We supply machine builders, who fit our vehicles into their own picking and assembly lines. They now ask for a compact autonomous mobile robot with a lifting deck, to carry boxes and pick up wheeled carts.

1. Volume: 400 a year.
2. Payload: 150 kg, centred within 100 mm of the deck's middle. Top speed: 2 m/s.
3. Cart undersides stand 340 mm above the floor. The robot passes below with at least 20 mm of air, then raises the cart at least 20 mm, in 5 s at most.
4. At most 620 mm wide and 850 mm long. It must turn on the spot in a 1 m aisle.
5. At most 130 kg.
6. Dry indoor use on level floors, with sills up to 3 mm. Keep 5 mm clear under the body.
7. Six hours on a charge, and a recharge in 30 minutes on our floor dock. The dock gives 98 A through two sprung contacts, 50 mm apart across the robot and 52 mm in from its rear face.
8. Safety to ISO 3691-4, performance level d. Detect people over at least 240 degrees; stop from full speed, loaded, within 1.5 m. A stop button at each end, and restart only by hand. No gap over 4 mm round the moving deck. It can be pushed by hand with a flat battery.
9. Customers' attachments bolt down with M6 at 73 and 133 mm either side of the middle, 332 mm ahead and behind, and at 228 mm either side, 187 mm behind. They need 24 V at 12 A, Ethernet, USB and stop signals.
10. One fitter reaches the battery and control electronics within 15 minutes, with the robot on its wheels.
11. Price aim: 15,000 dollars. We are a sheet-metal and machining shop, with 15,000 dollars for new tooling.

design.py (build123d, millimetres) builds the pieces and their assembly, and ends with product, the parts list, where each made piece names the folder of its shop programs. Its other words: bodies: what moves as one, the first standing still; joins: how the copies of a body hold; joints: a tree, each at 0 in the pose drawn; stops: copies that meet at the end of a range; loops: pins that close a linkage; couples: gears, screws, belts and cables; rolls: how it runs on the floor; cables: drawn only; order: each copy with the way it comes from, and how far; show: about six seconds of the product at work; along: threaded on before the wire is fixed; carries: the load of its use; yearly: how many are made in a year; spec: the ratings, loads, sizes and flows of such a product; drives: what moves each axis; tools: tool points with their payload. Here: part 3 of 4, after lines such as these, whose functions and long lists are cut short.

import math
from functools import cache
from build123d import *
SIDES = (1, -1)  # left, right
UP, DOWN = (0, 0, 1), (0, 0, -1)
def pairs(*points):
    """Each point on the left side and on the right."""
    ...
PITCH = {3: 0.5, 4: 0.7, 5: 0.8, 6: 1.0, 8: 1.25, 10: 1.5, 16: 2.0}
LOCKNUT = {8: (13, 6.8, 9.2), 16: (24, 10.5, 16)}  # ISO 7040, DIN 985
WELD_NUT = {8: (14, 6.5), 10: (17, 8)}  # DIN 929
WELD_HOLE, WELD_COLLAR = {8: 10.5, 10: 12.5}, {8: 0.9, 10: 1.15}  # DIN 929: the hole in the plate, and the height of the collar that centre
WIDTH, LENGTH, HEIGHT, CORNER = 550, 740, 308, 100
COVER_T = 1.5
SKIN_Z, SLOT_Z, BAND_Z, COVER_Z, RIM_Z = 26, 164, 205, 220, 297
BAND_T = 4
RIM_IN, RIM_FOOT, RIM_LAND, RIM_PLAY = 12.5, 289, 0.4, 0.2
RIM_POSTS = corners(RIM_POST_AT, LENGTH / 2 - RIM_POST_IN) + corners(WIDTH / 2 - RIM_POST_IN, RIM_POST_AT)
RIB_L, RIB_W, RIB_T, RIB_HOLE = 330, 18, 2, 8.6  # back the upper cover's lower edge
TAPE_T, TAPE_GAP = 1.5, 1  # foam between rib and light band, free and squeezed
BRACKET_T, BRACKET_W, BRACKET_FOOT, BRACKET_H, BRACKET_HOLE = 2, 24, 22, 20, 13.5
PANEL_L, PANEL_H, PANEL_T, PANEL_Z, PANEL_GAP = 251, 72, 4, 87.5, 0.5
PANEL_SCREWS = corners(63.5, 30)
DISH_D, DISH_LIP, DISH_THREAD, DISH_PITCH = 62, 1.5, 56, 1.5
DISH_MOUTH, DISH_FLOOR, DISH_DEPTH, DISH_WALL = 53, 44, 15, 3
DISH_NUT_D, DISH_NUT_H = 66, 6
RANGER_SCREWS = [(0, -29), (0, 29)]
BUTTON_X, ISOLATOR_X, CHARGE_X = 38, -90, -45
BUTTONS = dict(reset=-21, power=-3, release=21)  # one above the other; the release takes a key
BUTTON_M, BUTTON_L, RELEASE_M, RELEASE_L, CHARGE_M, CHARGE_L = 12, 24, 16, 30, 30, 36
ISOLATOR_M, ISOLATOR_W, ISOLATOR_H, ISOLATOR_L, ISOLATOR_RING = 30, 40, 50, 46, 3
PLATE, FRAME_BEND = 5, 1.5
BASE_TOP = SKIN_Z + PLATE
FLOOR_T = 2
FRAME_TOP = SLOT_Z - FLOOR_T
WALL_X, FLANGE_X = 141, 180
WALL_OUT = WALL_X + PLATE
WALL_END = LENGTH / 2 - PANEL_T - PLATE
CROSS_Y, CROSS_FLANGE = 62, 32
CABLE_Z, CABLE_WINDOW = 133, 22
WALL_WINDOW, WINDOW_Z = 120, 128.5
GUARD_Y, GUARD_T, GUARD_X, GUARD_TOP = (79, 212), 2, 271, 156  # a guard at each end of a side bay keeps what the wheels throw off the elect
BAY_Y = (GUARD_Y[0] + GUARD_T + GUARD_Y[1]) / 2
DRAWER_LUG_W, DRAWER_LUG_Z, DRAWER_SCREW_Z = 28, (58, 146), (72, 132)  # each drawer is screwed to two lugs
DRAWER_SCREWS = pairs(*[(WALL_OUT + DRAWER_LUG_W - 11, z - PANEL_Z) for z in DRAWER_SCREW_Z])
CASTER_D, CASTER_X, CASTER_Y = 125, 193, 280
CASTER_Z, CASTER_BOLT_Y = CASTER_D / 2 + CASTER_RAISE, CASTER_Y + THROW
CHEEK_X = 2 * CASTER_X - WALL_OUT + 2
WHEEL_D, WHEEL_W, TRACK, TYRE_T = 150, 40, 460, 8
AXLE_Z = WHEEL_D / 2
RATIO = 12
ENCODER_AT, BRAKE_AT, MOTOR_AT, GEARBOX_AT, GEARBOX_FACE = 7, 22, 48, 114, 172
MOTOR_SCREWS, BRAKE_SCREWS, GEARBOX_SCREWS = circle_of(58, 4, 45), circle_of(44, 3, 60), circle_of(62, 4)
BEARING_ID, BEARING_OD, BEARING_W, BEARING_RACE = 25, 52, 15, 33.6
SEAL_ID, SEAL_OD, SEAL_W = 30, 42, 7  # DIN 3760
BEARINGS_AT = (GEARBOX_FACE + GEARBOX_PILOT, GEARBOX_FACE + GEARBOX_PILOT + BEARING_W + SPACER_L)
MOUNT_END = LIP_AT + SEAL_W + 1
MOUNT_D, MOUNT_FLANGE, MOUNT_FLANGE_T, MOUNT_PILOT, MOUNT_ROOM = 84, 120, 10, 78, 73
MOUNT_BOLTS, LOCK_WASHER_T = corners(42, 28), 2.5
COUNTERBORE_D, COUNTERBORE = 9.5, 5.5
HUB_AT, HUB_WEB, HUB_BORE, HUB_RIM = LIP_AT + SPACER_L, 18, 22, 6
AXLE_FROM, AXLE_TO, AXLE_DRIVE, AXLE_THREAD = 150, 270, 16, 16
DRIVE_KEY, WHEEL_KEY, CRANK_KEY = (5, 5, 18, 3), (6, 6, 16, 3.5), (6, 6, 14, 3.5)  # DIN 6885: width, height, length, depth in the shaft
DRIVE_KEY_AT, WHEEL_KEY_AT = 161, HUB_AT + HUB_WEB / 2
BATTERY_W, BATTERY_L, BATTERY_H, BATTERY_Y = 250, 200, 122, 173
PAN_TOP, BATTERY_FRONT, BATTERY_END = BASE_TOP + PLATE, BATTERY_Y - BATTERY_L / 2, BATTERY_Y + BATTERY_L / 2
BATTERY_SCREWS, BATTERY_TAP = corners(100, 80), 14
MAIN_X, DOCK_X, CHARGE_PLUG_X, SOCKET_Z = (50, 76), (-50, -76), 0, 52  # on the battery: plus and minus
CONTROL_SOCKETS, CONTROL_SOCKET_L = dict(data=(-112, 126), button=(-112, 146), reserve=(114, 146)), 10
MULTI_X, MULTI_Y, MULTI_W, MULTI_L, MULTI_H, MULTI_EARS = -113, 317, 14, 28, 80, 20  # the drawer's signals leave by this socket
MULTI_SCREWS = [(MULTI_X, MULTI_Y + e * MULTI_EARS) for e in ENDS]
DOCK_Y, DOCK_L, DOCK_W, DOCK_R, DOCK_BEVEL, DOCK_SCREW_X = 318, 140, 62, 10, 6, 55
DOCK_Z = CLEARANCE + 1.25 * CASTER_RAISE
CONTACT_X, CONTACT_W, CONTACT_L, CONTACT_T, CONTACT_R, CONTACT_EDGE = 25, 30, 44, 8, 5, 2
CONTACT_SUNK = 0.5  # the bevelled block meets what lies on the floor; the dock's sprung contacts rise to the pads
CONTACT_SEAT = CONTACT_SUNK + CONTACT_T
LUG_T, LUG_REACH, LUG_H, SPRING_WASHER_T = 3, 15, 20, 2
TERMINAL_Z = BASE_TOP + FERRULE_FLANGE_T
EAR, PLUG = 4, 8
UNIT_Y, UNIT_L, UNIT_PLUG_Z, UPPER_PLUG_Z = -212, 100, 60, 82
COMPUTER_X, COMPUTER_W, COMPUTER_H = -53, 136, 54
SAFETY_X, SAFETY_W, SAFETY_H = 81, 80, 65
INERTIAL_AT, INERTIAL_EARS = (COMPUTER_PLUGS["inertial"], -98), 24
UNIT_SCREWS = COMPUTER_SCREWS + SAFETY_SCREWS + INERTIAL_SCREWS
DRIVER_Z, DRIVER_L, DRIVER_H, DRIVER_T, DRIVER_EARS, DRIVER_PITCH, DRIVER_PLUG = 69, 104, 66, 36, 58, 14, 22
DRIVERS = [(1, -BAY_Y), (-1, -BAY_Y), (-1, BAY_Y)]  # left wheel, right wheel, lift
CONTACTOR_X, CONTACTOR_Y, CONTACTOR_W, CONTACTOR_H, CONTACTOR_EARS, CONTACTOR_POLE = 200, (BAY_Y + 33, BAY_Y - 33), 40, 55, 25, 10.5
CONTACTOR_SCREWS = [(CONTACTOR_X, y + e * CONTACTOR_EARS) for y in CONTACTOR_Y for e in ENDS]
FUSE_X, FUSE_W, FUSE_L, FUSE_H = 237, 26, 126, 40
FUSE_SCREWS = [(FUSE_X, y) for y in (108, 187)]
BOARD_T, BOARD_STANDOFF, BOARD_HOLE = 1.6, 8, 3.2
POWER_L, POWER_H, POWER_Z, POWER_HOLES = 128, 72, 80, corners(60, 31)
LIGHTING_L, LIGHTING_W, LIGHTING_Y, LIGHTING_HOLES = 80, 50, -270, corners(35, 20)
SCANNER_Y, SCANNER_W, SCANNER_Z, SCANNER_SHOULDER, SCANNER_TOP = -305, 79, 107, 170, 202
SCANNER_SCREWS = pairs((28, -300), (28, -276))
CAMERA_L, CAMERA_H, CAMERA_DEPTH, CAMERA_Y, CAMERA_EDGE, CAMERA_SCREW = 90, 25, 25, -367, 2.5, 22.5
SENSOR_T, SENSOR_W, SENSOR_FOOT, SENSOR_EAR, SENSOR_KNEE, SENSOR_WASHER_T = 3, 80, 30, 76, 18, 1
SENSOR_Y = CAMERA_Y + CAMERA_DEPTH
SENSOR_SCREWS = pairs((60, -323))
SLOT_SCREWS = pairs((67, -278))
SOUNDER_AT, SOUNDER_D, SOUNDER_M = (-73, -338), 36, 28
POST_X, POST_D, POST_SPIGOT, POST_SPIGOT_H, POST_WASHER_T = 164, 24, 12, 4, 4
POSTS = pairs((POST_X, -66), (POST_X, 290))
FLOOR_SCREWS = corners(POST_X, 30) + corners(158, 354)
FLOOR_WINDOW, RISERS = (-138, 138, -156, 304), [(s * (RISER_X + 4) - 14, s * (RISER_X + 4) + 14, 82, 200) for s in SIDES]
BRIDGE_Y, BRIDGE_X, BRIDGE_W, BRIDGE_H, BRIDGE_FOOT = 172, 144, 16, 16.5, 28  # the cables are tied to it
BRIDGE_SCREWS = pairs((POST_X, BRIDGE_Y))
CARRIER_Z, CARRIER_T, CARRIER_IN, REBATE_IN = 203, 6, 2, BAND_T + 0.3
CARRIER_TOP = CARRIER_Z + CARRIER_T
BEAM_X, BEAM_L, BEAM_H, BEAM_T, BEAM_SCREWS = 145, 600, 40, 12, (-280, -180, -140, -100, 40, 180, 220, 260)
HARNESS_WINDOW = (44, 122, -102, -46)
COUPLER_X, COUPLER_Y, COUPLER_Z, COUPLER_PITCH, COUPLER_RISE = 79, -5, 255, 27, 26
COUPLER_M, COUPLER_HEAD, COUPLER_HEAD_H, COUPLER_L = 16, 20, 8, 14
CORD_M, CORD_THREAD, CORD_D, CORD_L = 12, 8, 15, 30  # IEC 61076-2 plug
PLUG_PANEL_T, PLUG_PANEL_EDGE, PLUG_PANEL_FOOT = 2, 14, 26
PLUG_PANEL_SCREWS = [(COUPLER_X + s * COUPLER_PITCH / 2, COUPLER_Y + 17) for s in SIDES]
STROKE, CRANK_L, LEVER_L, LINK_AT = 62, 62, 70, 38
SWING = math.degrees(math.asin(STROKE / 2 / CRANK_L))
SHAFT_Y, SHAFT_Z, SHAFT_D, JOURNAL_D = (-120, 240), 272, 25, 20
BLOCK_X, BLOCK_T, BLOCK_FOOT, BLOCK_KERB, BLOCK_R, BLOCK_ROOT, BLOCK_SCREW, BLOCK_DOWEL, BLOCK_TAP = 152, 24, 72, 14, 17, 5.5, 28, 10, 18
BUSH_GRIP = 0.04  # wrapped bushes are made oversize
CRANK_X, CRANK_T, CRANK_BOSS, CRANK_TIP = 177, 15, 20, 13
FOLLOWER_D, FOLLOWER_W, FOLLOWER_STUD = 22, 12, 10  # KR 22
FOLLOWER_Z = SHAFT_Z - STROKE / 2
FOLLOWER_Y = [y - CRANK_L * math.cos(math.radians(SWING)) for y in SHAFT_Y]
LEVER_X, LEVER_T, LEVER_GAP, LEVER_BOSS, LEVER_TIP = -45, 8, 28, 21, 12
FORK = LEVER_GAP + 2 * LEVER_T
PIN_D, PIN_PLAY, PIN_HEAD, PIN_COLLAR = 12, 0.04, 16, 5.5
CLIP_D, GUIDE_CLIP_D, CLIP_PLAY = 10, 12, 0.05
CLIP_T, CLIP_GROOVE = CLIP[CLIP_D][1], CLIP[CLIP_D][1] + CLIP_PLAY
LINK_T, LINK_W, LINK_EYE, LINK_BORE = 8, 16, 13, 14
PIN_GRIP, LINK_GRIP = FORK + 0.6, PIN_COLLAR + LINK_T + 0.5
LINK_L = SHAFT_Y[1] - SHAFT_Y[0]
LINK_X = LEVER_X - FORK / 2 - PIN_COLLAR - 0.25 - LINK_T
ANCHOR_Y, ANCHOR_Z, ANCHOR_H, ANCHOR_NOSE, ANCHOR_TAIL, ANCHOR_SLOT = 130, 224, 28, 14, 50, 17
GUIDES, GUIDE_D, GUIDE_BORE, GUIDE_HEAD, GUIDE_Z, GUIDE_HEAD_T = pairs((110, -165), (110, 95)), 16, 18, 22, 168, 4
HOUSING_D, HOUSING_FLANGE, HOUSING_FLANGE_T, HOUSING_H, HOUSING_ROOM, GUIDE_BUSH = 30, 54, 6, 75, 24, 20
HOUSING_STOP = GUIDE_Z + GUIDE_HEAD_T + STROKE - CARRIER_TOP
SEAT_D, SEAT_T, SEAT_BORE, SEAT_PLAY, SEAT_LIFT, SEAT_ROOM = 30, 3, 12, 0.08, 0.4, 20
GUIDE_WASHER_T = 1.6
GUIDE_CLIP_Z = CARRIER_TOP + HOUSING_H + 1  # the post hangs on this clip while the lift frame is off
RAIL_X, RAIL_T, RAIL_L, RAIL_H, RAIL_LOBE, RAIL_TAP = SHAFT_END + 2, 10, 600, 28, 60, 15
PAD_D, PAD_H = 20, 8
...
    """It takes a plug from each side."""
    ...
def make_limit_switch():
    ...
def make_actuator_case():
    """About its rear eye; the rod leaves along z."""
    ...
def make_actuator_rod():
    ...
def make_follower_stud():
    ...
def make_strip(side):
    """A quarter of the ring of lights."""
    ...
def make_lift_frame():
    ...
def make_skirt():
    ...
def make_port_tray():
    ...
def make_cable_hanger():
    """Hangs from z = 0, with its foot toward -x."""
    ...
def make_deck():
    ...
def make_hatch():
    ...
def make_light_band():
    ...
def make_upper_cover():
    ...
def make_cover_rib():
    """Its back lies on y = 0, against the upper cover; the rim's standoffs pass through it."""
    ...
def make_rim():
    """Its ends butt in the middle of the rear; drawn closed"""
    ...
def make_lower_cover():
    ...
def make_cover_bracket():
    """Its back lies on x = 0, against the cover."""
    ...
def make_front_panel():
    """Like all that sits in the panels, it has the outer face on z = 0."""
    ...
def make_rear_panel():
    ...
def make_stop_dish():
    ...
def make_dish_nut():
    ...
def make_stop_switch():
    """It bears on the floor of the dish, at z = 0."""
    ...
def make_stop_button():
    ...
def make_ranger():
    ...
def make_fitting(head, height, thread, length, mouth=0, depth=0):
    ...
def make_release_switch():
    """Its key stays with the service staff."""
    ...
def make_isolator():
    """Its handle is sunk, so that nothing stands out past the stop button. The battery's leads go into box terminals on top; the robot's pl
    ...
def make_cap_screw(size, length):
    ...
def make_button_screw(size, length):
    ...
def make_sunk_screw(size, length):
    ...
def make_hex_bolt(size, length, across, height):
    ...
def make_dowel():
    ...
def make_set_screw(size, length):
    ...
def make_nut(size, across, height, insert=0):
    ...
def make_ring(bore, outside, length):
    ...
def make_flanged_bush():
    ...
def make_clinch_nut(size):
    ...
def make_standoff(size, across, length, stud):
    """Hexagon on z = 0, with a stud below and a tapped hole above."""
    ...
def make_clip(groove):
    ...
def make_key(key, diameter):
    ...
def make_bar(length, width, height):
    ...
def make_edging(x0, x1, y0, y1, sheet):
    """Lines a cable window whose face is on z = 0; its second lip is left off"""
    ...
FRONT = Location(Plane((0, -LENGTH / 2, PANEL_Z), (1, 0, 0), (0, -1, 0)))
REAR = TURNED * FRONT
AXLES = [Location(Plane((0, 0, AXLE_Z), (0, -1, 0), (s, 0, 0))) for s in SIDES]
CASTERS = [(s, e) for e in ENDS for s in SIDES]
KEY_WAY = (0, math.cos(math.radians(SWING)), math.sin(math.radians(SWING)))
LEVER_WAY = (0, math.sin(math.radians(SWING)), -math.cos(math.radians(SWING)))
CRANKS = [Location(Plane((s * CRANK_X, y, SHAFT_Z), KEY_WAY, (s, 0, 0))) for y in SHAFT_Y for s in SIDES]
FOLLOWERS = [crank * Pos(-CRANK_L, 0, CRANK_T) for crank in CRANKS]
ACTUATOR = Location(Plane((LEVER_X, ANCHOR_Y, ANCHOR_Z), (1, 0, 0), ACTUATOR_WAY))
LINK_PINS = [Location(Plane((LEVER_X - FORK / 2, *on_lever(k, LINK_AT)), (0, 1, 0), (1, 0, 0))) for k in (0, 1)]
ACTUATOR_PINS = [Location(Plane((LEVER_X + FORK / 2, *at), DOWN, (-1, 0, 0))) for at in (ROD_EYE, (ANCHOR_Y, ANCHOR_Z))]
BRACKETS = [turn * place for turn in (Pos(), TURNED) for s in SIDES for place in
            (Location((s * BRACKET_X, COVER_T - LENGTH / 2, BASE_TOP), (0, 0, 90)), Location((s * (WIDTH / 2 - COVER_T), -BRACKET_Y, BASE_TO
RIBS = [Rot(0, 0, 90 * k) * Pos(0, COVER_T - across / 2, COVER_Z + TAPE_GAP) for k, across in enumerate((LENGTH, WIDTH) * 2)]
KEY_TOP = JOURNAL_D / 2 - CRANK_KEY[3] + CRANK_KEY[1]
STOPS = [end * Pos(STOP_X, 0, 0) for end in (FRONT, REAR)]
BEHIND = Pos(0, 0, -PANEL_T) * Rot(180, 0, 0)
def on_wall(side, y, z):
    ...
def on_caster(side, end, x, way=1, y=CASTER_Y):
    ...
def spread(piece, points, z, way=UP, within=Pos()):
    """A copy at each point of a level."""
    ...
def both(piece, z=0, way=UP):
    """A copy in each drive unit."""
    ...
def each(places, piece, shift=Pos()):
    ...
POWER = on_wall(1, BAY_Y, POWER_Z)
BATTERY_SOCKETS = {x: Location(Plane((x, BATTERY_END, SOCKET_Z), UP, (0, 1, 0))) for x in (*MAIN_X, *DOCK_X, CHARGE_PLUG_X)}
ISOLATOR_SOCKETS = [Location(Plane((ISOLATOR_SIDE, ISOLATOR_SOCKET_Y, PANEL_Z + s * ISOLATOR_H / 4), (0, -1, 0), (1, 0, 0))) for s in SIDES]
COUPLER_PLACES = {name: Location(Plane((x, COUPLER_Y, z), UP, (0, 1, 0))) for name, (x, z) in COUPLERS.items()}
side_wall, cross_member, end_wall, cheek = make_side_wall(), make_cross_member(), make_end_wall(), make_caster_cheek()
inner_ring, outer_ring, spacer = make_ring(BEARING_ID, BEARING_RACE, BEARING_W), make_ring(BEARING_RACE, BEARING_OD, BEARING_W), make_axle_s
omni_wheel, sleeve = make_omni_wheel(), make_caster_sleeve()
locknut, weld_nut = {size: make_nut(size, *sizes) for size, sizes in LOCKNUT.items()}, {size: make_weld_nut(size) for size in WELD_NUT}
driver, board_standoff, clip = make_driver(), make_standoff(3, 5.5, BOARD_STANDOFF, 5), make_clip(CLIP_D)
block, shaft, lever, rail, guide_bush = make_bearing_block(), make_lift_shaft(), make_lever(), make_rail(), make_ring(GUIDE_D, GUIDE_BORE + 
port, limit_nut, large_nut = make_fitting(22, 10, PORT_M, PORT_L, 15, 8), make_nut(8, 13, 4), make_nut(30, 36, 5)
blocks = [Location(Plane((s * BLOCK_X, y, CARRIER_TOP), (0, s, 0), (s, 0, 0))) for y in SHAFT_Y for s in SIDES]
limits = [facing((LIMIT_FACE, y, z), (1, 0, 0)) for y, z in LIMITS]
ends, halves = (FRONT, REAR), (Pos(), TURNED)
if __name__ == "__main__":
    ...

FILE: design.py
    wall_edging, guard, drawer_lug = make_edging(-WALL_WINDOW / 2, WALL_WINDOW / 2, -CABLE_WINDOW / 2, CABLE_WINDOW / 2, PLATE), make_wheel_guard(), make_drawer_lug()
    contacts, button = pairs((CONTACT_X, DOCK_Y)), make_fitting(14, 2, BUTTON_M, BUTTON_L, 9, 0.5)
    buttons = {name: REAR * Pos(BUTTON_X, y, 0) for name, y in BUTTONS.items()}
    eccentric, elbow, coupler, cord_plug = make_caster_eccentric(), make_elbow_plug(), make_coupler(), make_fitting(CORD_D, CORD_L, CORD_M, CORD_THREAD)
    socket_nut = make_nut(PORT_M, 20, 4)
    assembly = Compound(children=[
        Pos(0, 0, SKIN_Z) * make_base_plate(),  # Base plate-1
        *each(halves, side_wall, Pos(WALL_X, 0, BASE_TOP)),  # Side wall
        *each(halves, cross_member, Pos(0, CROSS_Y, BASE_TOP)),  # Cross member
        *each(ends, end_wall, Pos(0, 0, -PANEL_T - PLATE)),  # End wall
        *[Location(Plane((s * CHEEK_X, e * CASTER_BOLT_Y, BASE_TOP), (0, s, 0), (s, 0, 0))) * cheek for s, e in CASTERS],  # Caster cheek
        *[Location(Plane((s * WALL_OUT, e * (y + GUARD_T / 2) + s * GUARD_T / 2, BASE_TOP), (s, 0, 0), (0, -s, 0))) * guard for s, e in CASTERS for y in GUARD_Y],  # Wheel guard
        *[Location(Plane((s * WALL_OUT, e * (WALL_END - PLATE), sum(DRAWER_LUG_Z) / 2), (s, 0, 0), (0, e, 0))) * drawer_lug for s, e in CASTERS],  # Drawer lug
        *both(make_drive_mount()),  # Drive mount
        *both(make_ring(SEAL_ID, SEAL_OD + 0.2, SEAL_W), MOUNT_END - SEAL_W - 0.5),  # Shaft seal
        *[copy for z in BEARINGS_AT for copy in both(inner_ring, z)],  # Bearing inner ring
        *[copy for z in BEARINGS_AT for copy in both(outer_ring, z)],  # Bearing outer ring
        *[copy for z in BEARINGS_AT for copy in both(spacer, z + BEARING_W)],  # Axle spacer
        *both(make_bearing_spacer(), BEARINGS_AT[0] + BEARING_W),  # Bearing spacer
        *both(make_axle()),  # Axle
        *both(make_key(DRIVE_KEY, AXLE_DRIVE), DRIVE_KEY_AT),  # Drive key
        *both(make_key(WHEEL_KEY, HUB_BORE), WHEEL_KEY_AT),  # Wheel key
        *both(make_gearbox_case()),  # Gearbox case
        *both(make_gearbox_input()),  # Gearbox input
        *both(make_gearbox_output()),  # Gearbox output
        *both(make_motor_stator()),  # Motor stator
        *both(make_motor_rotor()),  # Motor rotor
        *both(make_brake()),  # Brake
        *both(make_brake_disc()),  # Brake disc
        *both(make_encoder()),  # Encoder
        *[copy for axle in AXLES for copy in spread(make_cap_screw(5, 60), GEARBOX_SCREWS, MOUNT_END - COUNTERBORE, UP, axle)],  # Gearbox screw
        *[copy for axle in AXLES for copy in spread(make_cap_screw(4, 70), MOTOR_SCREWS, MOTOR_AT + 4.5, DOWN, axle)],  # Motor screw
        *[copy for axle in AXLES for copy in spread(make_cap_screw(3, 45), BRAKE_SCREWS, ENCODER_AT + 2, DOWN, axle)],  # Brake screw
        *[copy for axle in AXLES for copy in spread(make_cap_screw(8, 25), MOUNT_BOLTS, WALL_OUT + MOUNT_FLANGE_T + LOCK_WASHER_T, UP, axle)],  # Mount bolt
        *[copy for axle in AXLES for copy in spread(make_ring(8.7, 13.5, LOCK_WASHER_T), MOUNT_BOLTS, WALL_OUT + MOUNT_FLANGE_T, UP, axle)],  # Mount washer

        *[copy for axle in AXLES for copy in spread(weld_nut[8], MOUNT_BOLTS, WALL_X, DOWN, axle)],  # Mount nut
        *both(make_wheel_hub()),  # Wheel hub
        *both(make_tyre()),  # Tyre
        *both(make_ring(17, 30, 3), HUB_AT + HUB_WEB),  # Wheel washer
        *both(locknut[16], HUB_AT + HUB_WEB + 3),  # Wheel nut
        *[on_caster(s, e, CASTER_X) * omni_wheel for s, e in CASTERS],  # Caster wheel
        *[on_caster(s, e, WALL_OUT) * sleeve for s, e in CASTERS],  # Caster sleeve
        *[Location(Plane((s * CHEEK_X, e * CASTER_Y, CASTER_Z), (0, e, 0), (-s, 0, 0))) * eccentric for s, e in CASTERS],  # Caster eccentric
        *[on_caster(s, e, CHEEK_X + PLATE + LOCK_WASHER_T, y=CASTER_BOLT_Y) * make_cap_screw(10, 120) for s, e in CASTERS],  # Caster bolt
        *[on_caster(s, e, CHEEK_X + PLATE, y=CASTER_BOLT_Y) * make_ring(10.7, 16.6, LOCK_WASHER_T) for s, e in CASTERS],  # Caster washer
        *[on_caster(s, e, WALL_X, -1, CASTER_BOLT_Y) * weld_nut[10] for s, e in CASTERS],  # Caster nut
        Location((0, DOCK_Y, BASE_TOP), (180, 0, 0)) * make_dock_block(),  # Dock block-1
        *each([Location((x, y, DOCK_Z + CONTACT_SEAT), (180, 0, 0)) for x, y in contacts], make_dock_contact()),  # Dock contact
        *spread(make_contact_ferrule(), contacts, BASE_TOP, DOWN),  # Contact ferrule
        *spread(make_sunk_screw(8, 45), contacts, DOCK_Z + CONTACT_SUNK, DOWN),  # Contact screw
        *each([Pos(x, y, TERMINAL_Z) for x, y in contacts], make_lug()),  # Cable lug
        *spread(make_ring(8.4, 18, SPRING_WASHER_T), contacts, TERMINAL_Z + LUG_T),  # Lug washer
        *spread(locknut[8], contacts, TERMINAL_Z + LUG_T + SPRING_WASHER_T),  # Lug nut
        *spread(make_cap_screw(5, 25), DOCK_SCREWS, DOCK_Z + COUNTERBORE, DOWN),  # Dock screw
        Pos(0, BATTERY_Y, PAN_TOP) * make_battery(),  # Battery-1
        *each([BATTERY_SOCKETS[x] for x in MAIN_X] + ISOLATOR_SOCKETS, elbow),  # Main plug
        *each([BATTERY_SOCKETS[x] for x in DOCK_X], elbow),  # Dock plug
        BATTERY_SOCKETS[CHARGE_PLUG_X] * elbow,  # Charge plug-1
        *[facing((x, BATTERY_END + CONTROL_SOCKET_L, z), (0, 1, 0)) * cord_plug for x, z in CONTROL_SOCKETS.values()],  # Control plug
        Pos(MULTI_X, MULTI_Y, PAN_TOP) * make_multi_socket(),  # Drawer socket-1
        Pos(MULTI_X - MULTI_W / 2, MULTI_Y, PANEL_Z) * make_multi_plug(),  # Drawer plug-1
        Pos(0, 0, BASE_TOP) * make_battery_pan(),  # Battery pan-1
        *spread(make_sunk_screw(6, 16), BATTERY_POINTS, BASE_TOP, DOWN),  # Pan screw
        *[copy for end in ends for copy in spread(make_sunk_screw(5, 12), DRAWER_SCREWS, -PANEL_T, UP, end)],  # Drawer screw
        Pos(0, 0, BASE_TOP) * make_electronics_pan(),  # Electronics pan-1
        Pos(COMPUTER_X, UNIT_Y, PAN_TOP) * make_computer(),  # Computer-1
        Pos(SAFETY_X, UNIT_Y, PAN_TOP) * make_safety_controller(),  # Safety controller-1
        Pos(FUSE_X, BAY_Y, BASE_TOP) * make_fuse_block(),  # Fuse block-1
        Pos(*INERTIAL_AT, PAN_TOP) * make_inertial_unit(),  # Inertial unit-1
        *each([Pos(CONTACTOR_X, y, BASE_TOP) for y in CONTACTOR_Y], make_contactor()),  # Contactor
        *spread(make_cap_screw(4, 8), UNIT_SCREWS + MULTI_SCREWS, PAN_TOP + EAR),  # Unit screw
        *spread(make_cap_screw(4, 8), CONTACTOR_SCREWS + FUSE_SCREWS, BASE_TOP + EAR),  # Unit screw
        *[on_wall(s, e * BAY_Y, WINDOW_Z) * wall_edging for s, e in CASTERS[:3]],  # Wall edging
        *[on_wall(s, y, DRIVER_Z) * driver for s, y in DRIVERS[:2]],  # Wheel driver
        on_wall(*DRIVERS[2], DRIVER_Z) * driver,  # Lift driver-1
        *[copy for s, y in DRIVERS for copy in spread(make_cap_screw(4, 8), pairs((DRIVER_EARS, 0)), EAR, UP, on_wall(s, y, DRIVER_Z))],  # Driver screw
        *spread(board_standoff, POWER_HOLES, 0, UP, POWER),  # Board standoff
        POWER * Pos(0, 0, BOARD_STANDOFF) * make_power_board(),  # Power board-1
        *spread(make_button_screw(3, 6), POWER_HOLES, BOARD_STANDOFF + BOARD_T, UP, POWER),  # Board screw
        REAR * make_ranger(),  # Range sensor-1
        *spread(make_cap_screw(4, 8), RANGER_SCREWS, -PANEL_T - PLATE - EAR, DOWN, REAR),  # Range sensor screw
        Pos(0, 0, PAN_TOP) * make_sensor_bracket(),  # Sensor bracket-1
        *spread(make_ring(5.3, 10, SENSOR_WASHER_T), SENSOR_SCREWS, PAN_TOP + SENSOR_T),  # Sensor washer
        *spread(make_button_screw(5, 8), SENSOR_SCREWS, PAN_TOP + SENSOR_T + SENSOR_WASHER_T),  # Sensor screw
        Pos(0, SCANNER_Y, SCANNER_Z) * make_scanner(),  # Scanner-1
        *spread(make_cap_screw(4, 10), SCANNER_SCREWS, SCANNER_Z - SENSOR_T, DOWN),  # Scanner screw
        FRONT * Pos(0, 0, -CAMERA_Y - LENGTH / 2) * make_camera(),  # Camera-1
        FRONT * Pos(0, 0, -CAMERA_Y - LENGTH / 2) * make_camera_glass(),  # Camera glass-1
        *spread(make_button_screw(3, 6), pairs((CAMERA_SCREW, 0)), -SENSOR_Y - SENSOR_T - LENGTH / 2, DOWN, FRONT),  # Camera screw
        *spread(make_standoff(4, 7, FRAME_TOP - SCANNER_Z, 6), SLOT_SCREWS, SCANNER_Z),  # Floor standoff
        *spread(make_clinch_nut(4), SLOT_SCREWS, SCANNER_Z - SENSOR_T, DOWN),  # Standoff nut
        Pos(0, 0, FRAME_TOP) * make_slot_floor(),  # Slot floor-1
        Pos(0, 0, FRAME_TOP) * make_scanner_lid(),  # Scanner lid-1
        Pos(0, 0, SLOT_Z) * make_waist(),  # Waist-1
        Pos(0, BRIDGE_Y, SLOT_Z) * make_cable_bridge(),  # Cable bridge-1
        Pos(0, 0, SLOT_Z) * make_edging(*FLOOR_WINDOW, FLOOR_T),  # Floor edging-1
        *each([Pos(x0 - RISERS[0][0], 0, SLOT_Z) for x0, *_ in RISERS], make_edging(*RISERS[0], FLOOR_T)),  # Riser edging
        Pos(*SOUNDER_AT, SLOT_Z) * make_fitting(SOUNDER_D, 1.5, SOUNDER_M, 24, 4, 4),  # Sounder-1
        facing((*SOUNDER_AT, FRAME_TOP), DOWN) * make_nut(SOUNDER_M, 33, 4),  # Sounder nut-1
        *spread(make_button_screw(4, 8), FLOOR_SCREWS + SLOT_SCREWS, SLOT_Z),  # Floor screw
        *spread(make_button_screw(4, 10), BRIDGE_SCREWS, SLOT_Z + FLOOR_T),  # Bridge screw
        *spread(make_post(), POSTS, FRAME_TOP),  # Post
        *spread(make_cap_screw(8, 65), POSTS, CARRIER_TOP + POST_WASHER_T),  # Post bolt
        *spread(make_ring(8.4, 21, POST_WASHER_T), POSTS, CARRIER_TOP),  # Post washer
        *spread(weld_nut[8], POSTS, FRAME_TOP - PLATE, DOWN),  # Post nut
        Pos(0, 0, CARRIER_Z) * make_carrier(),  # Carrier-1
        *spread(make_dowel(), DOWELS, CARRIER_Z),  # Dowel
        *spread(make_clinch_nut(6), BLOCK_SCREWS, CARRIER_Z, DOWN),  # Block nut
        *spread(make_cap_screw(6, 25), BLOCK_SCREWS, CARRIER_TOP + BLOCK_KERB),  # Block screw
        *each([Pos(s * BEAM_X, 0, CARRIER_TOP) for s in SIDES], make_beam()),  # Beam
        Pos(0, 0, CARRIER_TOP) * make_edging(*HARNESS_WINDOW, CARRIER_T),  # Harness edging-1
        Pos(COUPLER_X, COUPLER_Y, CARRIER_TOP) * make_plug_panel(),  # Plug panel-1
        *spread(make_cap_screw(4, 8), PLUG_PANEL_SCREWS, CARRIER_TOP + PLUG_PANEL_T),  # Plug panel screw
        COUPLER_PLACES["Lift"] * coupler,  # Lift coupler-1
        COUPLER_PLACES["Right antenna"] * coupler,  # Right antenna coupler-1
        COUPLER_PLACES["Lights"] * coupler,  # Lights coupler-1
        COUPLER_PLACES["Ethernet"] * coupler,  # Ethernet coupler-1
        COUPLER_PLACES["Power"] * coupler,  # Power coupler-1
        COUPLER_PLACES["Left antenna"] * coupler,  # Left antenna coupler-1
        COUPLER_PLACES["Signal"] * coupler,  # Signal coupler-1
        COUPLER_PLACES["USB"] * coupler,  # USB coupler-1
        COUPLER_PLACES["Detector"] * coupler,  # Detector coupler-1
        *each(COUPLER_PLACES.values(), socket_nut, facing((0, 0, -PLUG_PANEL_T), DOWN)),  # Coupler nut
        *each(COUPLER_PLACES.values(), cord_plug, Pos(0, 0, COUPLER_HEAD_H)),  # Harness plug
        *each(COUPLER_PLACES.values(), cord_plug, facing((0, 0, -COUPLER_L), DOWN)),  # Harness plug
        *each(blocks, block),  # Bearing block
        *each(blocks, make_flanged_bush(), Pos(0, SHAFT_Z - CARRIER_TOP, 0)),  # Shaft bush
        Pos(LEVER_X, ANCHOR_Y, CARRIER_TOP) * make_actuator_anchor(),  # Actuator anchor-1
        *spread(make_sunk_screw(6, 20), CARRIER_SCREWS, CARRIER_Z, DOWN),  # Carrier screw
        *[Location(Plane((0, y, SHAFT_Z), KEY_WAY, (1, 0, 0))) * shaft for y in SHAFT_Y],  # Lift shaft
        *[Location(Plane((x, y, SHAFT_Z), LEVER_WAY, (1, 0, 0))) * lever for y in SHAFT_Y for x in (LEVER_X + LEVER_GAP / 2, LEVER_X - FORK / 2)],  # Lever
        *each(CRANKS, make_crank()),  # Crank
        *each(CRANKS, make_bar(*CRANK_KEY[:3]), Pos(KEY_TOP - CRANK_KEY[1] / 2, 0, (CRANK_T - CRANK_KEY[2]) / 2)),  # Crank key
        *each(CRANKS, make_set_screw(6, 8), facing((KEY_TOP + 8, 0, CRANK_T / 2), (1, 0, 0))),  # Crank set screw
        *each(FOLLOWERS, make_follower_stud()),  # Follower stud
        *each(FOLLOWERS, make_ring(14.04, FOLLOWER_D, FOLLOWER_W), Pos(0, 0, 0.6)),  # Follower roller
        *each(FOLLOWERS, make_nut(10, 16, 5), facing((0, 0, -CRANK_T), DOWN)),  # Follower nut
        *each(LINK_PINS, make_link_pin()),  # Link pin
        Location(Plane((LINK_X, on_lever(0, LINK_AT)[0] + LINK_L / 2, on_lever(0, LINK_AT)[1]), (0, 1, 0), (1, 0, 0))) * make_link(),  # Link-1
        *each(LINK_PINS, make_ring(PIN_D, LINK_BORE + BUSH_GRIP, LINK_T), Pos(0, 0, -PIN_COLLAR - 0.25 - LINK_T)),  # Link bush
        *each(ACTUATOR_PINS, make_actuator_pin()),  # Actuator pin
        *each(LINK_PINS + ACTUATOR_PINS, clip, Pos(0, 0, PIN_GRIP + 0.025)),  # Pin clip
        *each(LINK_PINS, clip, Pos(0, 0, -LINK_GRIP - 0.025 - CLIP_T)),  # Pin clip
        ACTUATOR * make_actuator_case(),  # Actuator case-1
        ACTUATOR * make_actuator_rod(),  # Actuator rod-1
        *spread(make_guide_housing(), GUIDES, CARRIER_TOP),  # Guide housing
        *[copy for z in (HOUSING_STOP + 1, HOUSING_H - GUIDE_BUSH - 0.5) for copy in spread(guide_bush, GUIDES, CARRIER_TOP + z)],  # Guide bush
        *spread(make_cap_screw(5, 12), GUIDE_SCREWS, CARRIER_TOP + HOUSING_FLANGE_T),  # Housing screw
        *spread(make_guide_post(), GUIDES, GUIDE_Z),  # Guide post
        *each([Pos(x, y, GUIDE_CLIP_Z + CLIP_PLAY / 2) for x, y in GUIDES], make_clip(GUIDE_CLIP_D)),  # Guide clip
        *spread(make_fitting(PAD_D, PAD_H, 5, CARRIER_T), PADS, CARRIER_TOP),  # Rest pad
        Pos(LIMIT_X, SHAFT_Y[1], CARRIER_TOP) * make_switch_bracket(),  # Switch bracket-1
        *spread(make_cap_screw(4, 10), LIMIT_SCREWS, CARRIER_TOP + LIMIT_T),  # Switch bracket screw
        *each(limits, make_limit_switch()),  # Limit switch
        *[copy for x in (LIMIT_X - 4, LIMIT_X + LIMIT_T) for copy in each(limits, limit_nut, Pos(0, 0, x - LIMIT_FACE))],  # Limit switch nut
        *spread(board_standoff, LIGHTING_POINTS, CARRIER_TOP),  # Board standoff
        Pos(0, LIGHTING_Y, CARRIER_TOP + BOARD_STANDOFF) * make_lighting_board(),  # Lighting board-1
        *spread(make_button_screw(3, 6), LIGHTING_POINTS, CARRIER_TOP + BOARD_STANDOFF + BOARD_T),  # Board screw
        *each(halves, make_strip(1), Pos(0, 0, CARRIER_TOP)),  # Left strip
        *each(halves, make_strip(-1), Pos(0, 0, CARRIER_TOP)),  # Right strip
        *spread(make_fitting(34, 14, 10, 13), ANTENNAS, CARRIER_Z, DOWN),  # Antenna
        *spread(make_nut(10, 16, 5), ANTENNAS, CARRIER_TOP),  # Antenna nut
        Pos(0, 0, BAND_Z) * make_light_band(),  # Light band-1
        Pos(0, 0, COVER_Z) * make_upper_cover(),  # Upper cover-1
        *each(RIBS, make_cover_rib()),  # Cover rib
        *each(RIBS, make_bar(RIB_L, BAND_T - COVER_T, TAPE_T), Pos(0, (BAND_T - COVER_T) / 2, -TAPE_T)),  # Foam tape
        Pos(0, 0, RIM_FOOT) * make_rim(),  # Rim-1
        *spread(make_standoff(4, 7, RIM_FOOT - CARRIER_TOP, 6), RIM_POSTS, RIM_FOOT, DOWN),  # Rim standoff
        *spread(make_sunk_screw(4, 12), RIM_POSTS, CARRIER_Z, DOWN),  # Rim screw
        *[Location(Plane((x, 0, LIFT_Z), (0, 1, 0), (1, 0, 0))) * rail for x in (RAIL_X, -RAIL_X - RAIL_T)],  # Rail
        Pos(0, 0, LIFT_Z) * make_lift_frame(),  # Lift frame-1
        Pos(0, 0, DECK_Z - 2 - SKIRT_H) * make_skirt(),  # Skirt-1
        Pos(*TRAY_AT, TRAY_Z) * make_port_tray(),  # Port tray-1
        Pos(HANGER_X, HANGER_Y, LIFT_Z) * make_cable_hanger(),  # Cable hanger-1
        *spread(make_sunk_screw(5, 16), RAIL_POINTS, DECK_Z),  # Rail screw
        *spread(make_guide_seat(), GUIDES, LIFT_Z - SEAT_T),  # Guide seat
        *spread(make_ring(6.4, 18, GUIDE_WASHER_T), GUIDES, LIFT_Z),  # Guide washer
        *spread(make_button_screw(6, 16), GUIDES, LIFT_Z + GUIDE_WASHER_T),  # Guide screw
        Pos(*PORTS[0], TRAY_Z + TRAY_T) * port,  # Signal socket-1
        Pos(*PORTS[1], TRAY_Z + TRAY_T) * port,  # Ethernet socket-1
        Pos(*PORTS[2], TRAY_Z + TRAY_T) * port,  # USB socket-1
        Pos(*PORTS[3], TRAY_Z + TRAY_T) * port,  # Power socket-1
        *spread(socket_nut, PORTS, TRAY_Z, DOWN),  # Socket nut
        Pos(*DETECTOR_AT, DECK_Z) * make_fitting(DETECTOR_D, DECK_T, DETECTOR_M, DETECTOR_L),  # Cart detector-1
        facing((*DETECTOR_AT, LIFT_Z), DOWN) * large_nut,  # Large nut-1
        Pos(0, 0, DECK_Z) * make_deck(),  # Deck-1
        Pos(*HATCH_AT, DECK_Z) * make_hatch(),  # Hatch-1
        *spread(make_sunk_screw(4, 12), DECK_SCREWS + HATCH_POINTS, HEIGHT),  # Deck screw
        *each(halves, make_lower_cover(), Pos(0, 0, SKIN_Z)),  # Lower cover
        *each(BRACKETS, make_cover_bracket()),  # Cover bracket
        *each(BRACKETS, make_clinch_nut(4), Pos(BRACKET_HOLE, 0, BRACKET_T)),  # Cover nut
        *spread(make_hex_bolt(4, 10, 7, 2.8), COVER_SCREWS, SKIN_Z, DOWN),  # Cover screw
        FRONT * make_front_panel(),  # Front panel-1
        REAR * make_rear_panel(),  # Rear panel-1
        *[copy for end in ends for copy in spread(make_sunk_screw(4, 10), PANEL_SCREWS, 0, UP, end)],  # Panel screw
        *each(STOPS, make_stop_dish()),  # Stop dish
        *each(STOPS, make_dish_nut(), BEHIND),  # Dish nut
        *each(STOPS, make_stop_switch(), Pos(0, 0, -DISH_DEPTH)),  # Stop switch
        *each(STOPS, make_stop_button(), Pos(0, 0, -DISH_DEPTH)),  # Stop button
        *each(STOPS, make_nut(22, 27, 4), facing((0, 0, -DISH_DEPTH - DISH_WALL), DOWN)),  # Stop nut
        buttons["power"] * button,  # Power button-1
        buttons["release"] * make_release_switch(),  # Brake release switch-1
        buttons["reset"] * button,  # Reset button-1
        *each([buttons["power"], buttons["reset"]], make_nut(BUTTON_M, 14, 3), BEHIND),  # Button nut
        buttons["release"] * BEHIND * socket_nut,  # Socket nut-5
        REAR * Pos(ISOLATOR_X, 0, 0) * make_isolator(),  # Isolator-1
        REAR * Pos(ISOLATOR_X, 0, 0) * make_ring(ISOLATOR_M, 38, ISOLATOR_RING),  # Isolator ring-1
        REAR * Pos(CHARGE_X, 0, 0) * make_fitting(36, 3, CHARGE_M, CHARGE_L, 24, 16),  # Charge socket-1
        REAR * Pos(CHARGE_X, 0, 0) * BEHIND * large_nut,  # Large nut-2
    ])


def named(piece, *numbers):
    return [f"{piece}-{n}" for n in numbers]


def run(piece, count, first=1):
    return named(piece, *range(first, first + count))


def made(name, material, finish):
    return {name: {"folder": name.lower().replace(" ", "_"), "material": material, "finish": finish}}


def bought(name, what, finish=None, grams=None, threads=None, **more):
    given = {"bought": what, "finish": finish, "grams": grams, "threads": threads, **more}
    return {name: {key: value for key, value in given.items() if value}}


def thread(male, size, z0, z1, points=((0, 0),), pitch=None):
    return [{"male": male, "d": size, "pitch": pitch or PITCH[size], "from": [x, y, z0], "to": [x, y, z1]} for x, y in points]


def standoff_threads(size, length, stud):
    return thread(True, size, 0, -stud) + thread(False, size, length, length - min(length - 2, 10))


STEEL, STRONG, ALLOY, STAINLESS, ACETAL = "mild steel S235", "structural steel S355", "alloy steel 42CrMo4", "stainless steel 304", "acetal (POM)"
ALUMINIUM, SHEET_ALUMINIUM = "aluminium 6061-T6", "aluminium 5052-H32"
BLACK, ZINC, BRUSHED, PLASTIC, DECK_BLACK = "black paint", "zinc steel", "stainless steel", "black plastic", "#3a3a3a paint"
GEARBOX = "planetary gearbox 70 mm, two stages, 12:1, 40 N m, hollow keyed output 16"
MOTOR = "brushless servo motor 24 V 400 W, 1.27 N m at 3000 rpm, 3.8 N m peak, 3500 rpm at most"
BRAKE = "spring-applied brake 24 V 11 W, 2 N m"
BEARING = "ball bearing 6205-2RS C3"  # the wider clearance, as both rings are pressed in
CASTER = "omni caster wheel 125 x 84, four rows, aluminium hub, steel roller pins, sealed ball bearings on a sleeve of bore 20, 200 kg"
ACTUATOR_UNIT = "linear actuator 24 V 100 W, 3 kN, stroke 75, self-locking lead screw, Hall counter"
FOLLOWER = "cam follower KR22"
CAMERA = "stereo depth camera 90 x 25 x 25, USB 5 V 3 W"
STOP = "emergency stop switch 22 mm, two NC contacts 24 V 2 A, latching"
BATTERY = "LiFePO4 battery 26.4 V 35 Ah in a steel case, with BMS protection, thermistors, charge contactor, 80 A output breaker, fused charge inputs, a fused 3 A reserve output and keyed sockets"
SAFETY = ("safety controller 24 V 6 W, PL d, with two encoder inputs for speed monitoring, two monitored brake outputs of 1 A that switch both poles, "
          "reset input, a second, decoupled supply input and CAN gateway")
ELBOW = "right-angle push-lock plug, touch-proof, keyed for its own socket"
COUPLER_KINDS = {"Lift": "hybrid, 2 x 12 A and 6 signals", "Lights": "B-coded, 4 A", "Ethernet": "X-coded", "Power": "L-coded, 16 A", "Signal": "A-coded, 17 poles",
                 "USB": "USB 3.0 insert", "Detector": "A-coded, 4 poles", "Left antenna": "coaxial insert", "Right antenna": "coaxial insert"}
STRIP = "LED strip 6 x 10, side-emitting, constant current, 24 V 6 W"

pieces = {
    **made("Base plate", STRONG, BLACK), **made("Side wall", STRONG, BLACK), **made("Cross member", STRONG, BLACK), **made("End wall", STRONG, BLACK),
    **made("Caster cheek", STRONG, BLACK), **made("Wheel guard", STEEL, BLACK), **made("Drawer lug", STRONG, BLACK), **made("Battery pan", STRONG, BLACK),
    **made("Electronics pan", STRONG, BLACK), **made("Scanner lid", SHEET_ALUMINIUM, BLACK), **made("Caster eccentric", "free-cutting steel 11SMnPb30", ZINC),
    **made("Plug panel", STEEL, ZINC), **made("Guide seat", STEEL, BLACK),
    **made("Cable bridge", SHEET_ALUMINIUM, BLACK), **made("Beam", ALUMINIUM, "aluminium"), **made("Cover rib", STAINLESS, BRUSHED),
    **made("Drive mount", ALUMINIUM, "aluminium"), **made("Axle", ALLOY, "blackened steel"),
    **made("Axle spacer", "stainless steel 303", BRUSHED), **made("Bearing spacer", ALUMINIUM, "aluminium"),
    **made("Wheel hub", "steel C45", "blackened steel"), **made("Tyre", "TPU", "black rubber"),
    **made("Dock block", ACETAL, PLASTIC), **made("Dock contact", "copper", "silver"), **made("Contact ferrule", "copper", "silver"),

    **made("Power board", "FR4", "green plastic"), **made("Lighting board", "FR4", "green plastic"), **made("Sensor bracket", STEEL, BLACK),
    **made("Slot floor", SHEET_ALUMINIUM, BLACK), **made("Waist", SHEET_ALUMINIUM, BLACK), **made("Post", ALUMINIUM, "aluminium"),
    **made("Carrier", ALUMINIUM, BLACK), **made("Bearing block", ALUMINIUM, "aluminium"), **made("Actuator anchor", ALUMINIUM, "aluminium"),
    **made("Lift shaft", STRONG, ZINC), **made("Lever", STRONG, ZINC), **made("Crank", STRONG, ZINC), **made("Link", STRONG, ZINC),
    **made("Link pin", ALLOY, "blackened steel"), **made("Actuator pin", ALLOY, "blackened steel"), **made("Guide post", "stainless steel 303", BRUSHED),
    **made("Guide housing", ALUMINIUM, "aluminium"), **made("Rail", ALLOY, "blackened steel"), **made("Switch bracket", STEEL, ZINC),
    **made("Lift frame", STEEL, BLACK), **made("Skirt", STEEL, BLACK), **made("Port tray", STEEL, BLACK), **made("Cable hanger", STEEL, BLACK),
    **made("Deck", ALUMINIUM, DECK_BLACK), **made("Hatch", ALUMINIUM, DECK_BLACK), **made("Rim", "aluminium 6063-T6", "aluminium"),
    **made("Upper cover", STAINLESS, BRUSHED), **made("Light band", "acrylic", "white plastic"), **made("Lower cover", STAINLESS, BRUSHED),
    **made("Cover bracket", STAINLESS, BRUSHED), **made("Front panel", STAINLESS, BRUSHED), **made("Rear panel", STAINLESS, BRUSHED),
    **made("Stop dish", ACETAL, "#e0b52c plastic"), **made("Dish nut", ALUMINIUM, "aluminium"),

    **bought("Gearbox case", GEARBOX, "blackened steel", 800, thread(False, 5, GEARBOX_FACE, GEARBOX_FACE - 12, GEARBOX_SCREWS) + thread(False, 4, GEARBOX_AT, GEARBOX_AT + 12, MOTOR_SCREWS)),
    **bought("Gearbox input", GEARBOX, "steel", 150), **bought("Gearbox output", GEARBOX, "steel", 200),
    **bought("Motor stator", MOTOR, BLACK, 950, thread(False, 3, MOTOR_AT, MOTOR_AT + 8, BRAKE_SCREWS)), **bought("Motor rotor", MOTOR, "steel", 350),
    **bought("Brake", BRAKE, ZINC, 400), **bought("Brake disc", BRAKE, "steel", 35),
    **bought("Encoder", "quadrature encoder 5 V, 2500 lines, two independent channels and commutation tracks", PLASTIC, 50),
    **bought("Bearing inner ring", BEARING), **bought("Bearing outer ring", BEARING),
    **bought("Shaft seal", "radial shaft seal DIN 3760 30 x 42 x 7", "black rubber", 9, material="rubber NBR"),
    **bought("Drive key", "parallel key DIN 6885 A 5 x 5 x 18", "steel", 3), **bought("Wheel key", "parallel key DIN 6885 A 6 x 6 x 16", "steel", 4),
    **bought("Crank key", "parallel key DIN 6885 B 6 x 6 x 14", "steel", 4),
    **{name: bought(name, f"hexagon weld nut DIN 929 M{size}", BLACK, grams, thread(False, size, -WELD_COLLAR[size], WELD_NUT[size][1] - WELD_COLLAR[size]), material=STEEL)[name]
       for name, size, grams in (("Mount nut", 8, 5), ("Post nut", 8, 5), ("Caster nut", 10, 10))},
    **bought("Wheel nut", "low nylon-insert nut DIN 985 M16", ZINC, 34, thread(False, 16, 0, LOCKNUT[16][2])),
    **bought("Post washer", "heavy washer DIN 7349 M8, 8.4 x 21 x 4", ZINC, 9), **bought("Caster washer", "wedge-locking washer pair for M10, 10.7 x 16.6 x 2.5", ZINC, 2),
    **bought("Mount washer", "wedge-locking washer pair for M8, 8.7 x 13.5 x 2.5", ZINC, 2),
    **bought("Contact screw", "ISO10642 M8x45", BRUSHED, material=STAINLESS), **bought("Lug washer", "conical spring washer DIN 6796 M8, pressed flat, 8.4 x 18 x 2", ZINC, 3),
    **bought("Cable lug", "tubular cable lug, right-angled, 25 mm2, M8", "silver", 14, material="copper"),
    **bought("Foam tape", "self-adhesive EPDM foam tape 2.5 x 1.5", "black rubber", 0.2, material="foam"),
    **{f"{place} edging": {"bought": "self-adhesive grommet edging, cut to length", "finish": "black rubber", "material": "TPE"}
       for place in ("Wall", "Floor", "Riser", "Harness")},
    **bought("Caster wheel", CASTER, "black rubber", 950, material=ALUMINIUM), **bought("Caster sleeve", CASTER, "steel", 130),
    **bought("Battery", BATTERY, "dark grey paint", 14000, thread(False, 6, 0, BATTERY_TAP, BATTERY_SCREWS) + [
        {"male": False, "d": CORD_M, "pitch": 1, "from": [x, BATTERY_L / 2 + CONTROL_SOCKET_L, z - PAN_TOP], "to": [x, BATTERY_L / 2 + CONTROL_SOCKET_L - CORD_THREAD - 1, z - PAN_TOP]}
        for x, z in CONTROL_SOCKETS.values()]),
    **bought("Main plug", f"{ELBOW}, one pole, 120 A, for 16 mm2", "orange plastic", 30), **bought("Dock plug", f"{ELBOW}, one pole, 120 A, for 25 mm2", PLASTIC, 32),
    **bought("Charge plug", f"{ELBOW}, two poles, 30 A, for 6 mm2", PLASTIC, 22),
    **bought("Drawer socket", "keyed 24-pole socket 32 V 5 A on a foot", PLASTIC, 40), **bought("Drawer plug", "keyed 24-pole latching plug 32 V 5 A, right-angled", PLASTIC, 20),
    **{name: bought(name, "plug M12 x 1, coded for its own socket", PLASTIC, 12, thread(True, CORD_M, 0, -CORD_THREAD, pitch=1))[name] for name in ("Harness plug", "Control plug")},
    **{f"{name} coupler": bought(name, f"panel coupler M16 x 1 for two M12 plugs, {kind}", BRUSHED, 18, thread(True, COUPLER_M, 0, -COUPLER_L, pitch=1)
                                 + thread(False, CORD_M, COUPLER_HEAD_H, COUPLER_HEAD_H - CORD_THREAD - 1, pitch=1)
                                 + thread(False, CORD_M, -COUPLER_L, CORD_THREAD + 1 - COUPLER_L, pitch=1))[name] for name, kind in COUPLER_KINDS.items()},
    **bought("Coupler nut", "panel nut M16 x 1", "brass", 5, thread(False, COUPLER_M, 0, 4, pitch=1)),
    **bought("Guide washer", "large washer ISO 7093 M6, 6.4 x 18 x 1.6", ZINC, 3),
    **bought("Fuse block", "covered fuse block 32 V 125 A with minus bar: 30 A, 30 A and 10 A on a common stud, 25 A on its own", PLASTIC, 220),
    **bought("Computer", "fanless computer 12 V 35 W with its ports loaded, Wi-Fi and CAN", "aluminium", 1200),
    **bought("Safety controller", SAFETY, "yellow plastic", 450),
    **bought("Inertial unit", "six-axis inertial sensor, USB 5 V 0.5 W", "aluminium", 70),
    **bought("Wheel driver", "servo driver 24 V, 20 A rated, 60 A peak, 97% efficient, with separate logic supply, inrush limiter and safe torque off", "dark grey paint", 400),
    **bought("Lift driver", "DC motor driver 24 V 10 A with separate logic supply, inrush limiter, Hall and limit inputs", "dark grey paint", 350),
    **bought("Contactor", "two-pole contactor 100 A, 250 A for 10 s, with mirror contact, coil 24 V 3 W", PLASTIC, 300),
    **bought("Scanner", "safety laser scanner 24 V 6 W, 270 degrees", PLASTIC, 800, thread(False, 4, 0, 8, [(x, y - SCANNER_Y) for x, y in SCANNER_SCREWS])),
    **bought("Camera", CAMERA, "aluminium", 68, thread(False, 3, -CAMERA_DEPTH, 5 - CAMERA_DEPTH, pairs((CAMERA_SCREW, 0)))),
    **bought("Camera glass", CAMERA, "#404040 plastic", 4),
    **bought("Range sensor", "time-of-flight sensor 5 V 2 W, 90 degrees", PLASTIC, 45),
    **bought("Cart detector", "inductive sensor M30 x 1.5 with a flush head, 12 V", "#3a3a3a plastic", 110, thread(True, DETECTOR_M, 0, -DETECTOR_L, pitch=1.5)),
    **bought("Limit switch", "inductive sensor M8 x 1, 24 V", BRUSHED, 15, thread(True, 8, 0, LIMIT_L, pitch=1)),
    **bought("Sounder", "panel sounder M28 x 1.5, 24 V 0.5 W", "dark grey plastic", 30, thread(True, SOUNDER_M, 0, -24, pitch=1.5)),
    **bought("Antenna", "puck antenna 2.4 and 5 GHz, M10 x 1 stud", PLASTIC, 30, thread(True, 10, 0, -13, pitch=1)),
    **bought("Left strip", STRIP, "white plastic", 45), **bought("Right strip", STRIP, "white plastic", 45),
    **bought("Stop switch", STOP, "light grey plastic", 35, thread(True, 22, 0, -32, pitch=1)), **bought("Stop button", STOP, "#b02a1e plastic", 10),
    **{name: bought(name, "push switch M12 x 1, 24 V 2 A", BRUSHED, 12, thread(True, BUTTON_M, 0, -BUTTON_L, pitch=1))[name] for name in ("Power button", "Reset button")},
    **bought("Brake release switch", "hold-to-run key switch M16 x 1, spring return to off, key free only at off, three NO contacts, 24 V 3 A", BRUSHED, 30,
             thread(True, RELEASE_M, 0, -RELEASE_L, pitch=1)),
    **bought("Button nut", "panel nut M12 x 1", "brass", 1.4, thread(False, BUTTON_M, 0, 3, pitch=1)),
    **bought("Isolator", "two-pole battery isolator switch 100 A, 250 A for 10 s, with auxiliary contact, box terminals and plug sockets, M30 x 1.5", PLASTIC, 190,
             thread(True, ISOLATOR_M, ISOLATOR_RING, -PANEL_T, pitch=1.5)),
    **bought("Isolator ring", "front ring nut M30 x 1.5", BRUSHED, 10, thread(False, ISOLATOR_M, 0, ISOLATOR_RING, pitch=1.5)),
    **bought("Charge socket", "keyed charge socket 32 V 25 A, M30 x 1.5", PLASTIC, 60, thread(True, CHARGE_M, 0, -CHARGE_L, pitch=1.5)),
    **{name: bought(name, f"keyed panel socket M16 x 1, {kind}", PLASTIC, 25, thread(True, PORT_M, 0, -PORT_L, pitch=1))[name] for name, kind in
       (("Ethernet socket", "powered Ethernet"), ("USB socket", "USB 3.0"), ("Signal socket", "stop loop, RS-232 and digital lines"), ("Power socket", "32 V 16 A"))},
    **bought("Actuator case", ACTUATOR_UNIT, "dark grey paint", 1500), **bought("Actuator rod", ACTUATOR_UNIT, BRUSHED, 350),
    **bought("Follower stud", FOLLOWER, "steel", 28, thread(True, FOLLOWER_STUD, -11, -23, pitch=1)), **bought("Follower roller", FOLLOWER, "steel", 19),
    **bought("Shaft bush", "flanged composite plain bearing 20 x 23 x 21.5", "bronze", 19, material="sintered bronze"),
    **bought("Link bush", "composite plain bearing 12 x 14 x 8", "bronze", 3, material="sintered bronze"),
    **bought("Guide bush", "composite plain bearing 16 x 18 x 20", "bronze", 8, material="sintered bronze"),
    **bought("Rest pad", "polyurethane stop pad 20 x 8 with an M5 stud", PLASTIC, 7, thread(True, 5, 0, -CARRIER_T)),
    **bought("Board standoff", "hexagon standoff M3 x 8, male and female", "brass", 2, standoff_threads(3, BOARD_STANDOFF, 5)),
    **bought("Floor standoff", "hexagon standoff M4 x 55, male and female", ZINC, 18, standoff_threads(4, FRAME_TOP - SCANNER_Z, 6)),
    **bought("Rim standoff", "hexagon standoff M4 x 80, male and female", ZINC, 26, standoff_threads(4, RIM_FOOT - CARRIER_TOP, 6)),
    **bought("Large nut", "panel nut M30 x 1.5", "brass", 18, thread(False, 30, 0, 5, pitch=1.5)),
    **bought("Sounder nut", "panel nut M28 x 1.5", PLASTIC, 2, thread(False, SOUNDER_M, 0, 4, pitch=1.5)),
    **bought("Stop nut", "panel nut M22 x 1", PLASTIC, 2, thread(False, 22, 0, 4, pitch=1)),
    **bought("Socket nut", "panel nut M16 x 1", "brass", 5, thread(False, PORT_M, 0, 4, pitch=1)),
    **bought("Deck screw", "ISO10642 M4x12", "blackened steel"), **bought("Panel screw", "ISO10642 M4x10", BRUSHED),
    **bought("Floor screw", "ISO7380 M4x8", "blackened steel"), **bought("Rim screw", "ISO10642 M4x12", "blackened steel"),
    **{name: {"bought": size} for name, size in {
        "Gearbox screw": "ISO4762 M5x60", "Motor screw": "ISO4762 M4x70", "Brake screw": "ISO4762 M3x45", "Mount bolt": "ISO4762 M8x25",
        "Wheel washer": "ISO7089 M16", "Caster bolt": "ISO4762 M10x120", "Dowel": "ISO2338 6x12", "Block nut": "CLINCH M6", "Block screw": "ISO4762 M6x25", "Guide clip": "DIN6799 12",
        "Lug nut": "ISO7040 M8", "Pan screw": "ISO10642 M6x16", "Standoff nut": "CLINCH M4", "Bridge screw": "ISO7380 M4x10",
        "Dock screw": "ISO4762 M5x25", "Drawer screw": "ISO10642 M5x12", "Unit screw": "ISO4762 M4x8", "Driver screw": "ISO4762 M4x8",
        "Board screw": "ISO7380 M3x6", "Range sensor screw": "ISO4762 M4x8", "Sensor washer": "ISO7089 M5", "Sensor screw": "ISO7380 M5x8", "Scanner screw": "ISO4762 M4x10",
        "Camera screw": "ISO7380 M3x6", "Post bolt": "ISO4762 M8x65", "Carrier screw": "ISO10642 M6x20",
        "Crank set screw": "ISO4026 M6x8", "Follower nut": "ISO4035 M10x1", "Pin clip": "DIN6799 10", "Housing screw": "ISO4762 M5x12",
        "Switch bracket screw": "ISO4762 M4x10", "Limit switch nut": "ISO4035 M8x1", "Antenna nut": "ISO4035 M10x1", "Rail screw": "ISO10642 M5x16",
        "Guide screw": "ISO7380 M6x16", "Plug panel screw": "ISO4762 M4x8", "Cover nut": "CLINCH M4", "Cover screw": "ISO4017 M4x10"}.items()},
}
pieces["Stop dish"]["threads"] = thread(True, DISH_THREAD, -3, -DISH_DEPTH - DISH_WALL, pitch=DISH_PITCH)
pieces["Dish nut"]["threads"] = thread(False, DISH_THREAD, 0, DISH_NUT_H, pitch=DISH_PITCH)


def wall_nuts(n):
    return run("Mount nut", 4, 4 * n - 3) + named("Caster nut", n, n + 2) + named("Post nut", n, n + 2)


HANDS, SHAFTS = ("left", "right"), ("front shaft", "rear shaft")
CORNERS = [f"{end} {hand}" for end in ("front", "rear") for hand in HANDS]
bodies = {"chassis": ["Base plate-1"]}
joins, joints, couples, drives = [], [], [], []

for n, (hand, s) in enumerate(zip(HANDS, SIDES), 1):
    bodies[f"{hand} wheel"] = [f"{piece}-{n}" for piece in ("Axle", "Drive key", "Wheel key", "Gearbox output", "Wheel hub", "Tyre", "Wheel washer", "Wheel nut")]
    bodies[f"{hand} wheel"] += named("Bearing inner ring", n, n + 2) + named("Axle spacer", n, n + 2)
    bodies[f"{hand} rotor"] = [f"{piece}-{n}" for piece in ("Motor rotor", "Gearbox input", "Brake disc")]
    joints += [{"name": f"{hand} {part}", "type": "hinge", "on": "chassis", "moves": f"{hand} {part}", "at": [s * x, 0, AXLE_Z], "axis": [1, 0, 0]}
               for part, x in (("wheel", TRACK / 2), ("rotor", (MOTOR_AT + GEARBOX_AT) / 2))]
    couples += [{"follows": f"{hand} rotor", "drive": f"{hand} wheel", "ratio": RATIO, "between": [f"Gearbox input-{n}", f"Gearbox output-{n}"], "unit": True}]
    drives += [{"joint": f"{hand} wheel", "by": [f"Motor stator-{n}", f"Motor rotor-{n}"], "rated": 14, "peak": 40, "speed": 1530, "brake": True}]
    joins += [[f"Tyre-{n}", f"Wheel hub-{n}", "overmould"], [f"Shaft seal-{n}", f"Drive mount-{n}", "press"]]
    joins += [[f"{piece}-{n}", f"Motor rotor-{n}", "press"] for piece in ("Gearbox input", "Brake disc")]
    joins += [[f"Bearing inner ring-{k}", f"Axle-{n}", "press"] for k in (n, n + 2)] + [[f"Bearing outer ring-{k}", f"Drive mount-{n}", "press"] for k in (n, n + 2)]
    # MIG fillet welds on the frame, spot welds on the covers
    joins += [[f"{piece}-{n}", "Base plate-1", "weld"] for piece in ("Side wall", "Cross member")]
    joins += [[piece, f"Side wall-{n}", "weld"] for piece in (*run("Cross member", 2), *named("Drawer lug", n, n + 2), *wall_nuts(n))]
    joins += [[f"Riser edging-{n}", "Slot floor-1", "glue"], [f"Standoff nut-{n}", "Sensor bracket-1", "press"]]
    joins += [[bracket, f"Lower cover-{n}", "weld"] for bracket in run("Cover bracket", 4, 4 * n - 3)]
    joins += [[f"Link bush-{n}", "Link-1", "press"]]
    joins += [[f"{strip}-{n}", "Carrier-1", "glue"] for strip in ("Left strip", "Right strip")]

for n, (name, (s, e)) in enumerate(zip(CORNERS, CASTERS), 1):
    bodies[f"{name} caster"], bodies[f"{name} roller"] = [f"Caster wheel-{n}"], [f"Follower roller-{n}"]
    joints += [{"name": f"{name} caster", "type": "hinge", "on": "chassis", "moves": f"{name} caster", "at": [s * CASTER_X, e * CASTER_Y, CASTER_Z], "axis": [1, 0, 0]}]
    joins += [[f"Caster cheek-{n}", "Base plate-1", "weld"], [f"Shaft bush-{n}", f"Bearing block-{n}", "press"], [f"Lever-{n}", f"Lift shaft-{(n + 1) // 2}", "weld"]]
    joins += [[guard, piece, "weld"] for guard in run("Wheel guard", 2, 2 * n - 1) for piece in ("Base plate-1", f"Side wall-{2 - n % 2}")]
    joins += [[f"Cover rib-{n}", "Upper cover-1", "weld"], [f"Foam tape-{n}", f"Cover rib-{n}", "glue"], [f"Guide seat-{n}", "Lift frame-1", "weld"]]
    joins += [[bush, f"Guide housing-{n}", "press"] for bush in named("Guide bush", n, n + 4)]

for n, (name, y) in enumerate(zip(SHAFTS, SHAFT_Y), 1):
    bodies[name] = [f"Lift shaft-{n}", f"Link pin-{n}", *named("Pin clip", n, n + 4)]
    bodies[name] += [copy for piece in ("Lever", "Crank", "Crank key", "Crank set screw", "Follower stud", "Follower nut") for copy in run(piece, 2, 2 * n - 1)]
    joints += [{"name": name, "type": "hinge", "on": "chassis", "moves": name, "at": [0, y, SHAFT_Z], "axis": [-1, 0, 0], "range": [0, 2 * SWING]}]
    joints += [{"name": f"{name.split()[0]} {hand} roller", "type": "hinge", "on": name, "moves": f"{name.split()[0]} {hand} roller",
                "at": [s * (RAIL_X + RAIL_T / 2), FOLLOWER_Y[n - 1], FOLLOWER_Z], "axis": [1, 0, 0]} for hand, s in zip(HANDS, SIDES)]

bodies["front shaft"] += ["Actuator pin-1", "Pin clip-3"]
bodies["link"] = ["Link-1", *run("Link bush", 2)]
bodies["actuator"], bodies["actuator rod"] = ["Actuator case-1"], ["Actuator rod-1"]
SOCKETS = [f"{kind} socket-1" for kind in ("Ethernet", "USB", "Signal", "Power")]
bodies["deck"] = ["Deck-1", "Hatch-1", "Lift frame-1", "Skirt-1", "Port tray-1", "Cable hanger-1", "Cart detector-1", "Large nut-1", *SOCKETS, *run("Socket nut", 4), *run("Rail", 2),
                  *run("Guide post", 4), *run("Guide clip", 4), *run("Guide seat", 4), *run("Guide washer", 4), *run("Guide screw", 4),
                  *run("Rail screw", len(RAIL_POINTS)), *run("Deck screw", len(DECK_SCREWS + HATCH_POINTS))]
joints += [
    {"name": "lift", "type": "slide", "on": "chassis", "moves": "deck", "at": [0, 0, HEIGHT], "axis": [0, 0, 1], "range": [0, STROKE]},
    {"name": "link", "type": "hinge", "on": "front shaft", "moves": "link", "at": [LINK_X + LINK_T / 2, *on_lever(0, LINK_AT)], "axis": [1, 0, 0]},
    {"name": "actuator swing", "type": "hinge", "on": "chassis", "moves": "actuator", "at": [LEVER_X, ANCHOR_Y, ANCHOR_Z], "axis": [1, 0, 0]},
    {"name": "actuator stroke", "type": "slide", "on": "actuator", "moves": "actuator rod", "at": [LEVER_X, *ROD_EYE], "axis": ACTUATOR_WAY, "range": [0, ACTUATOR_STROKE]},
]
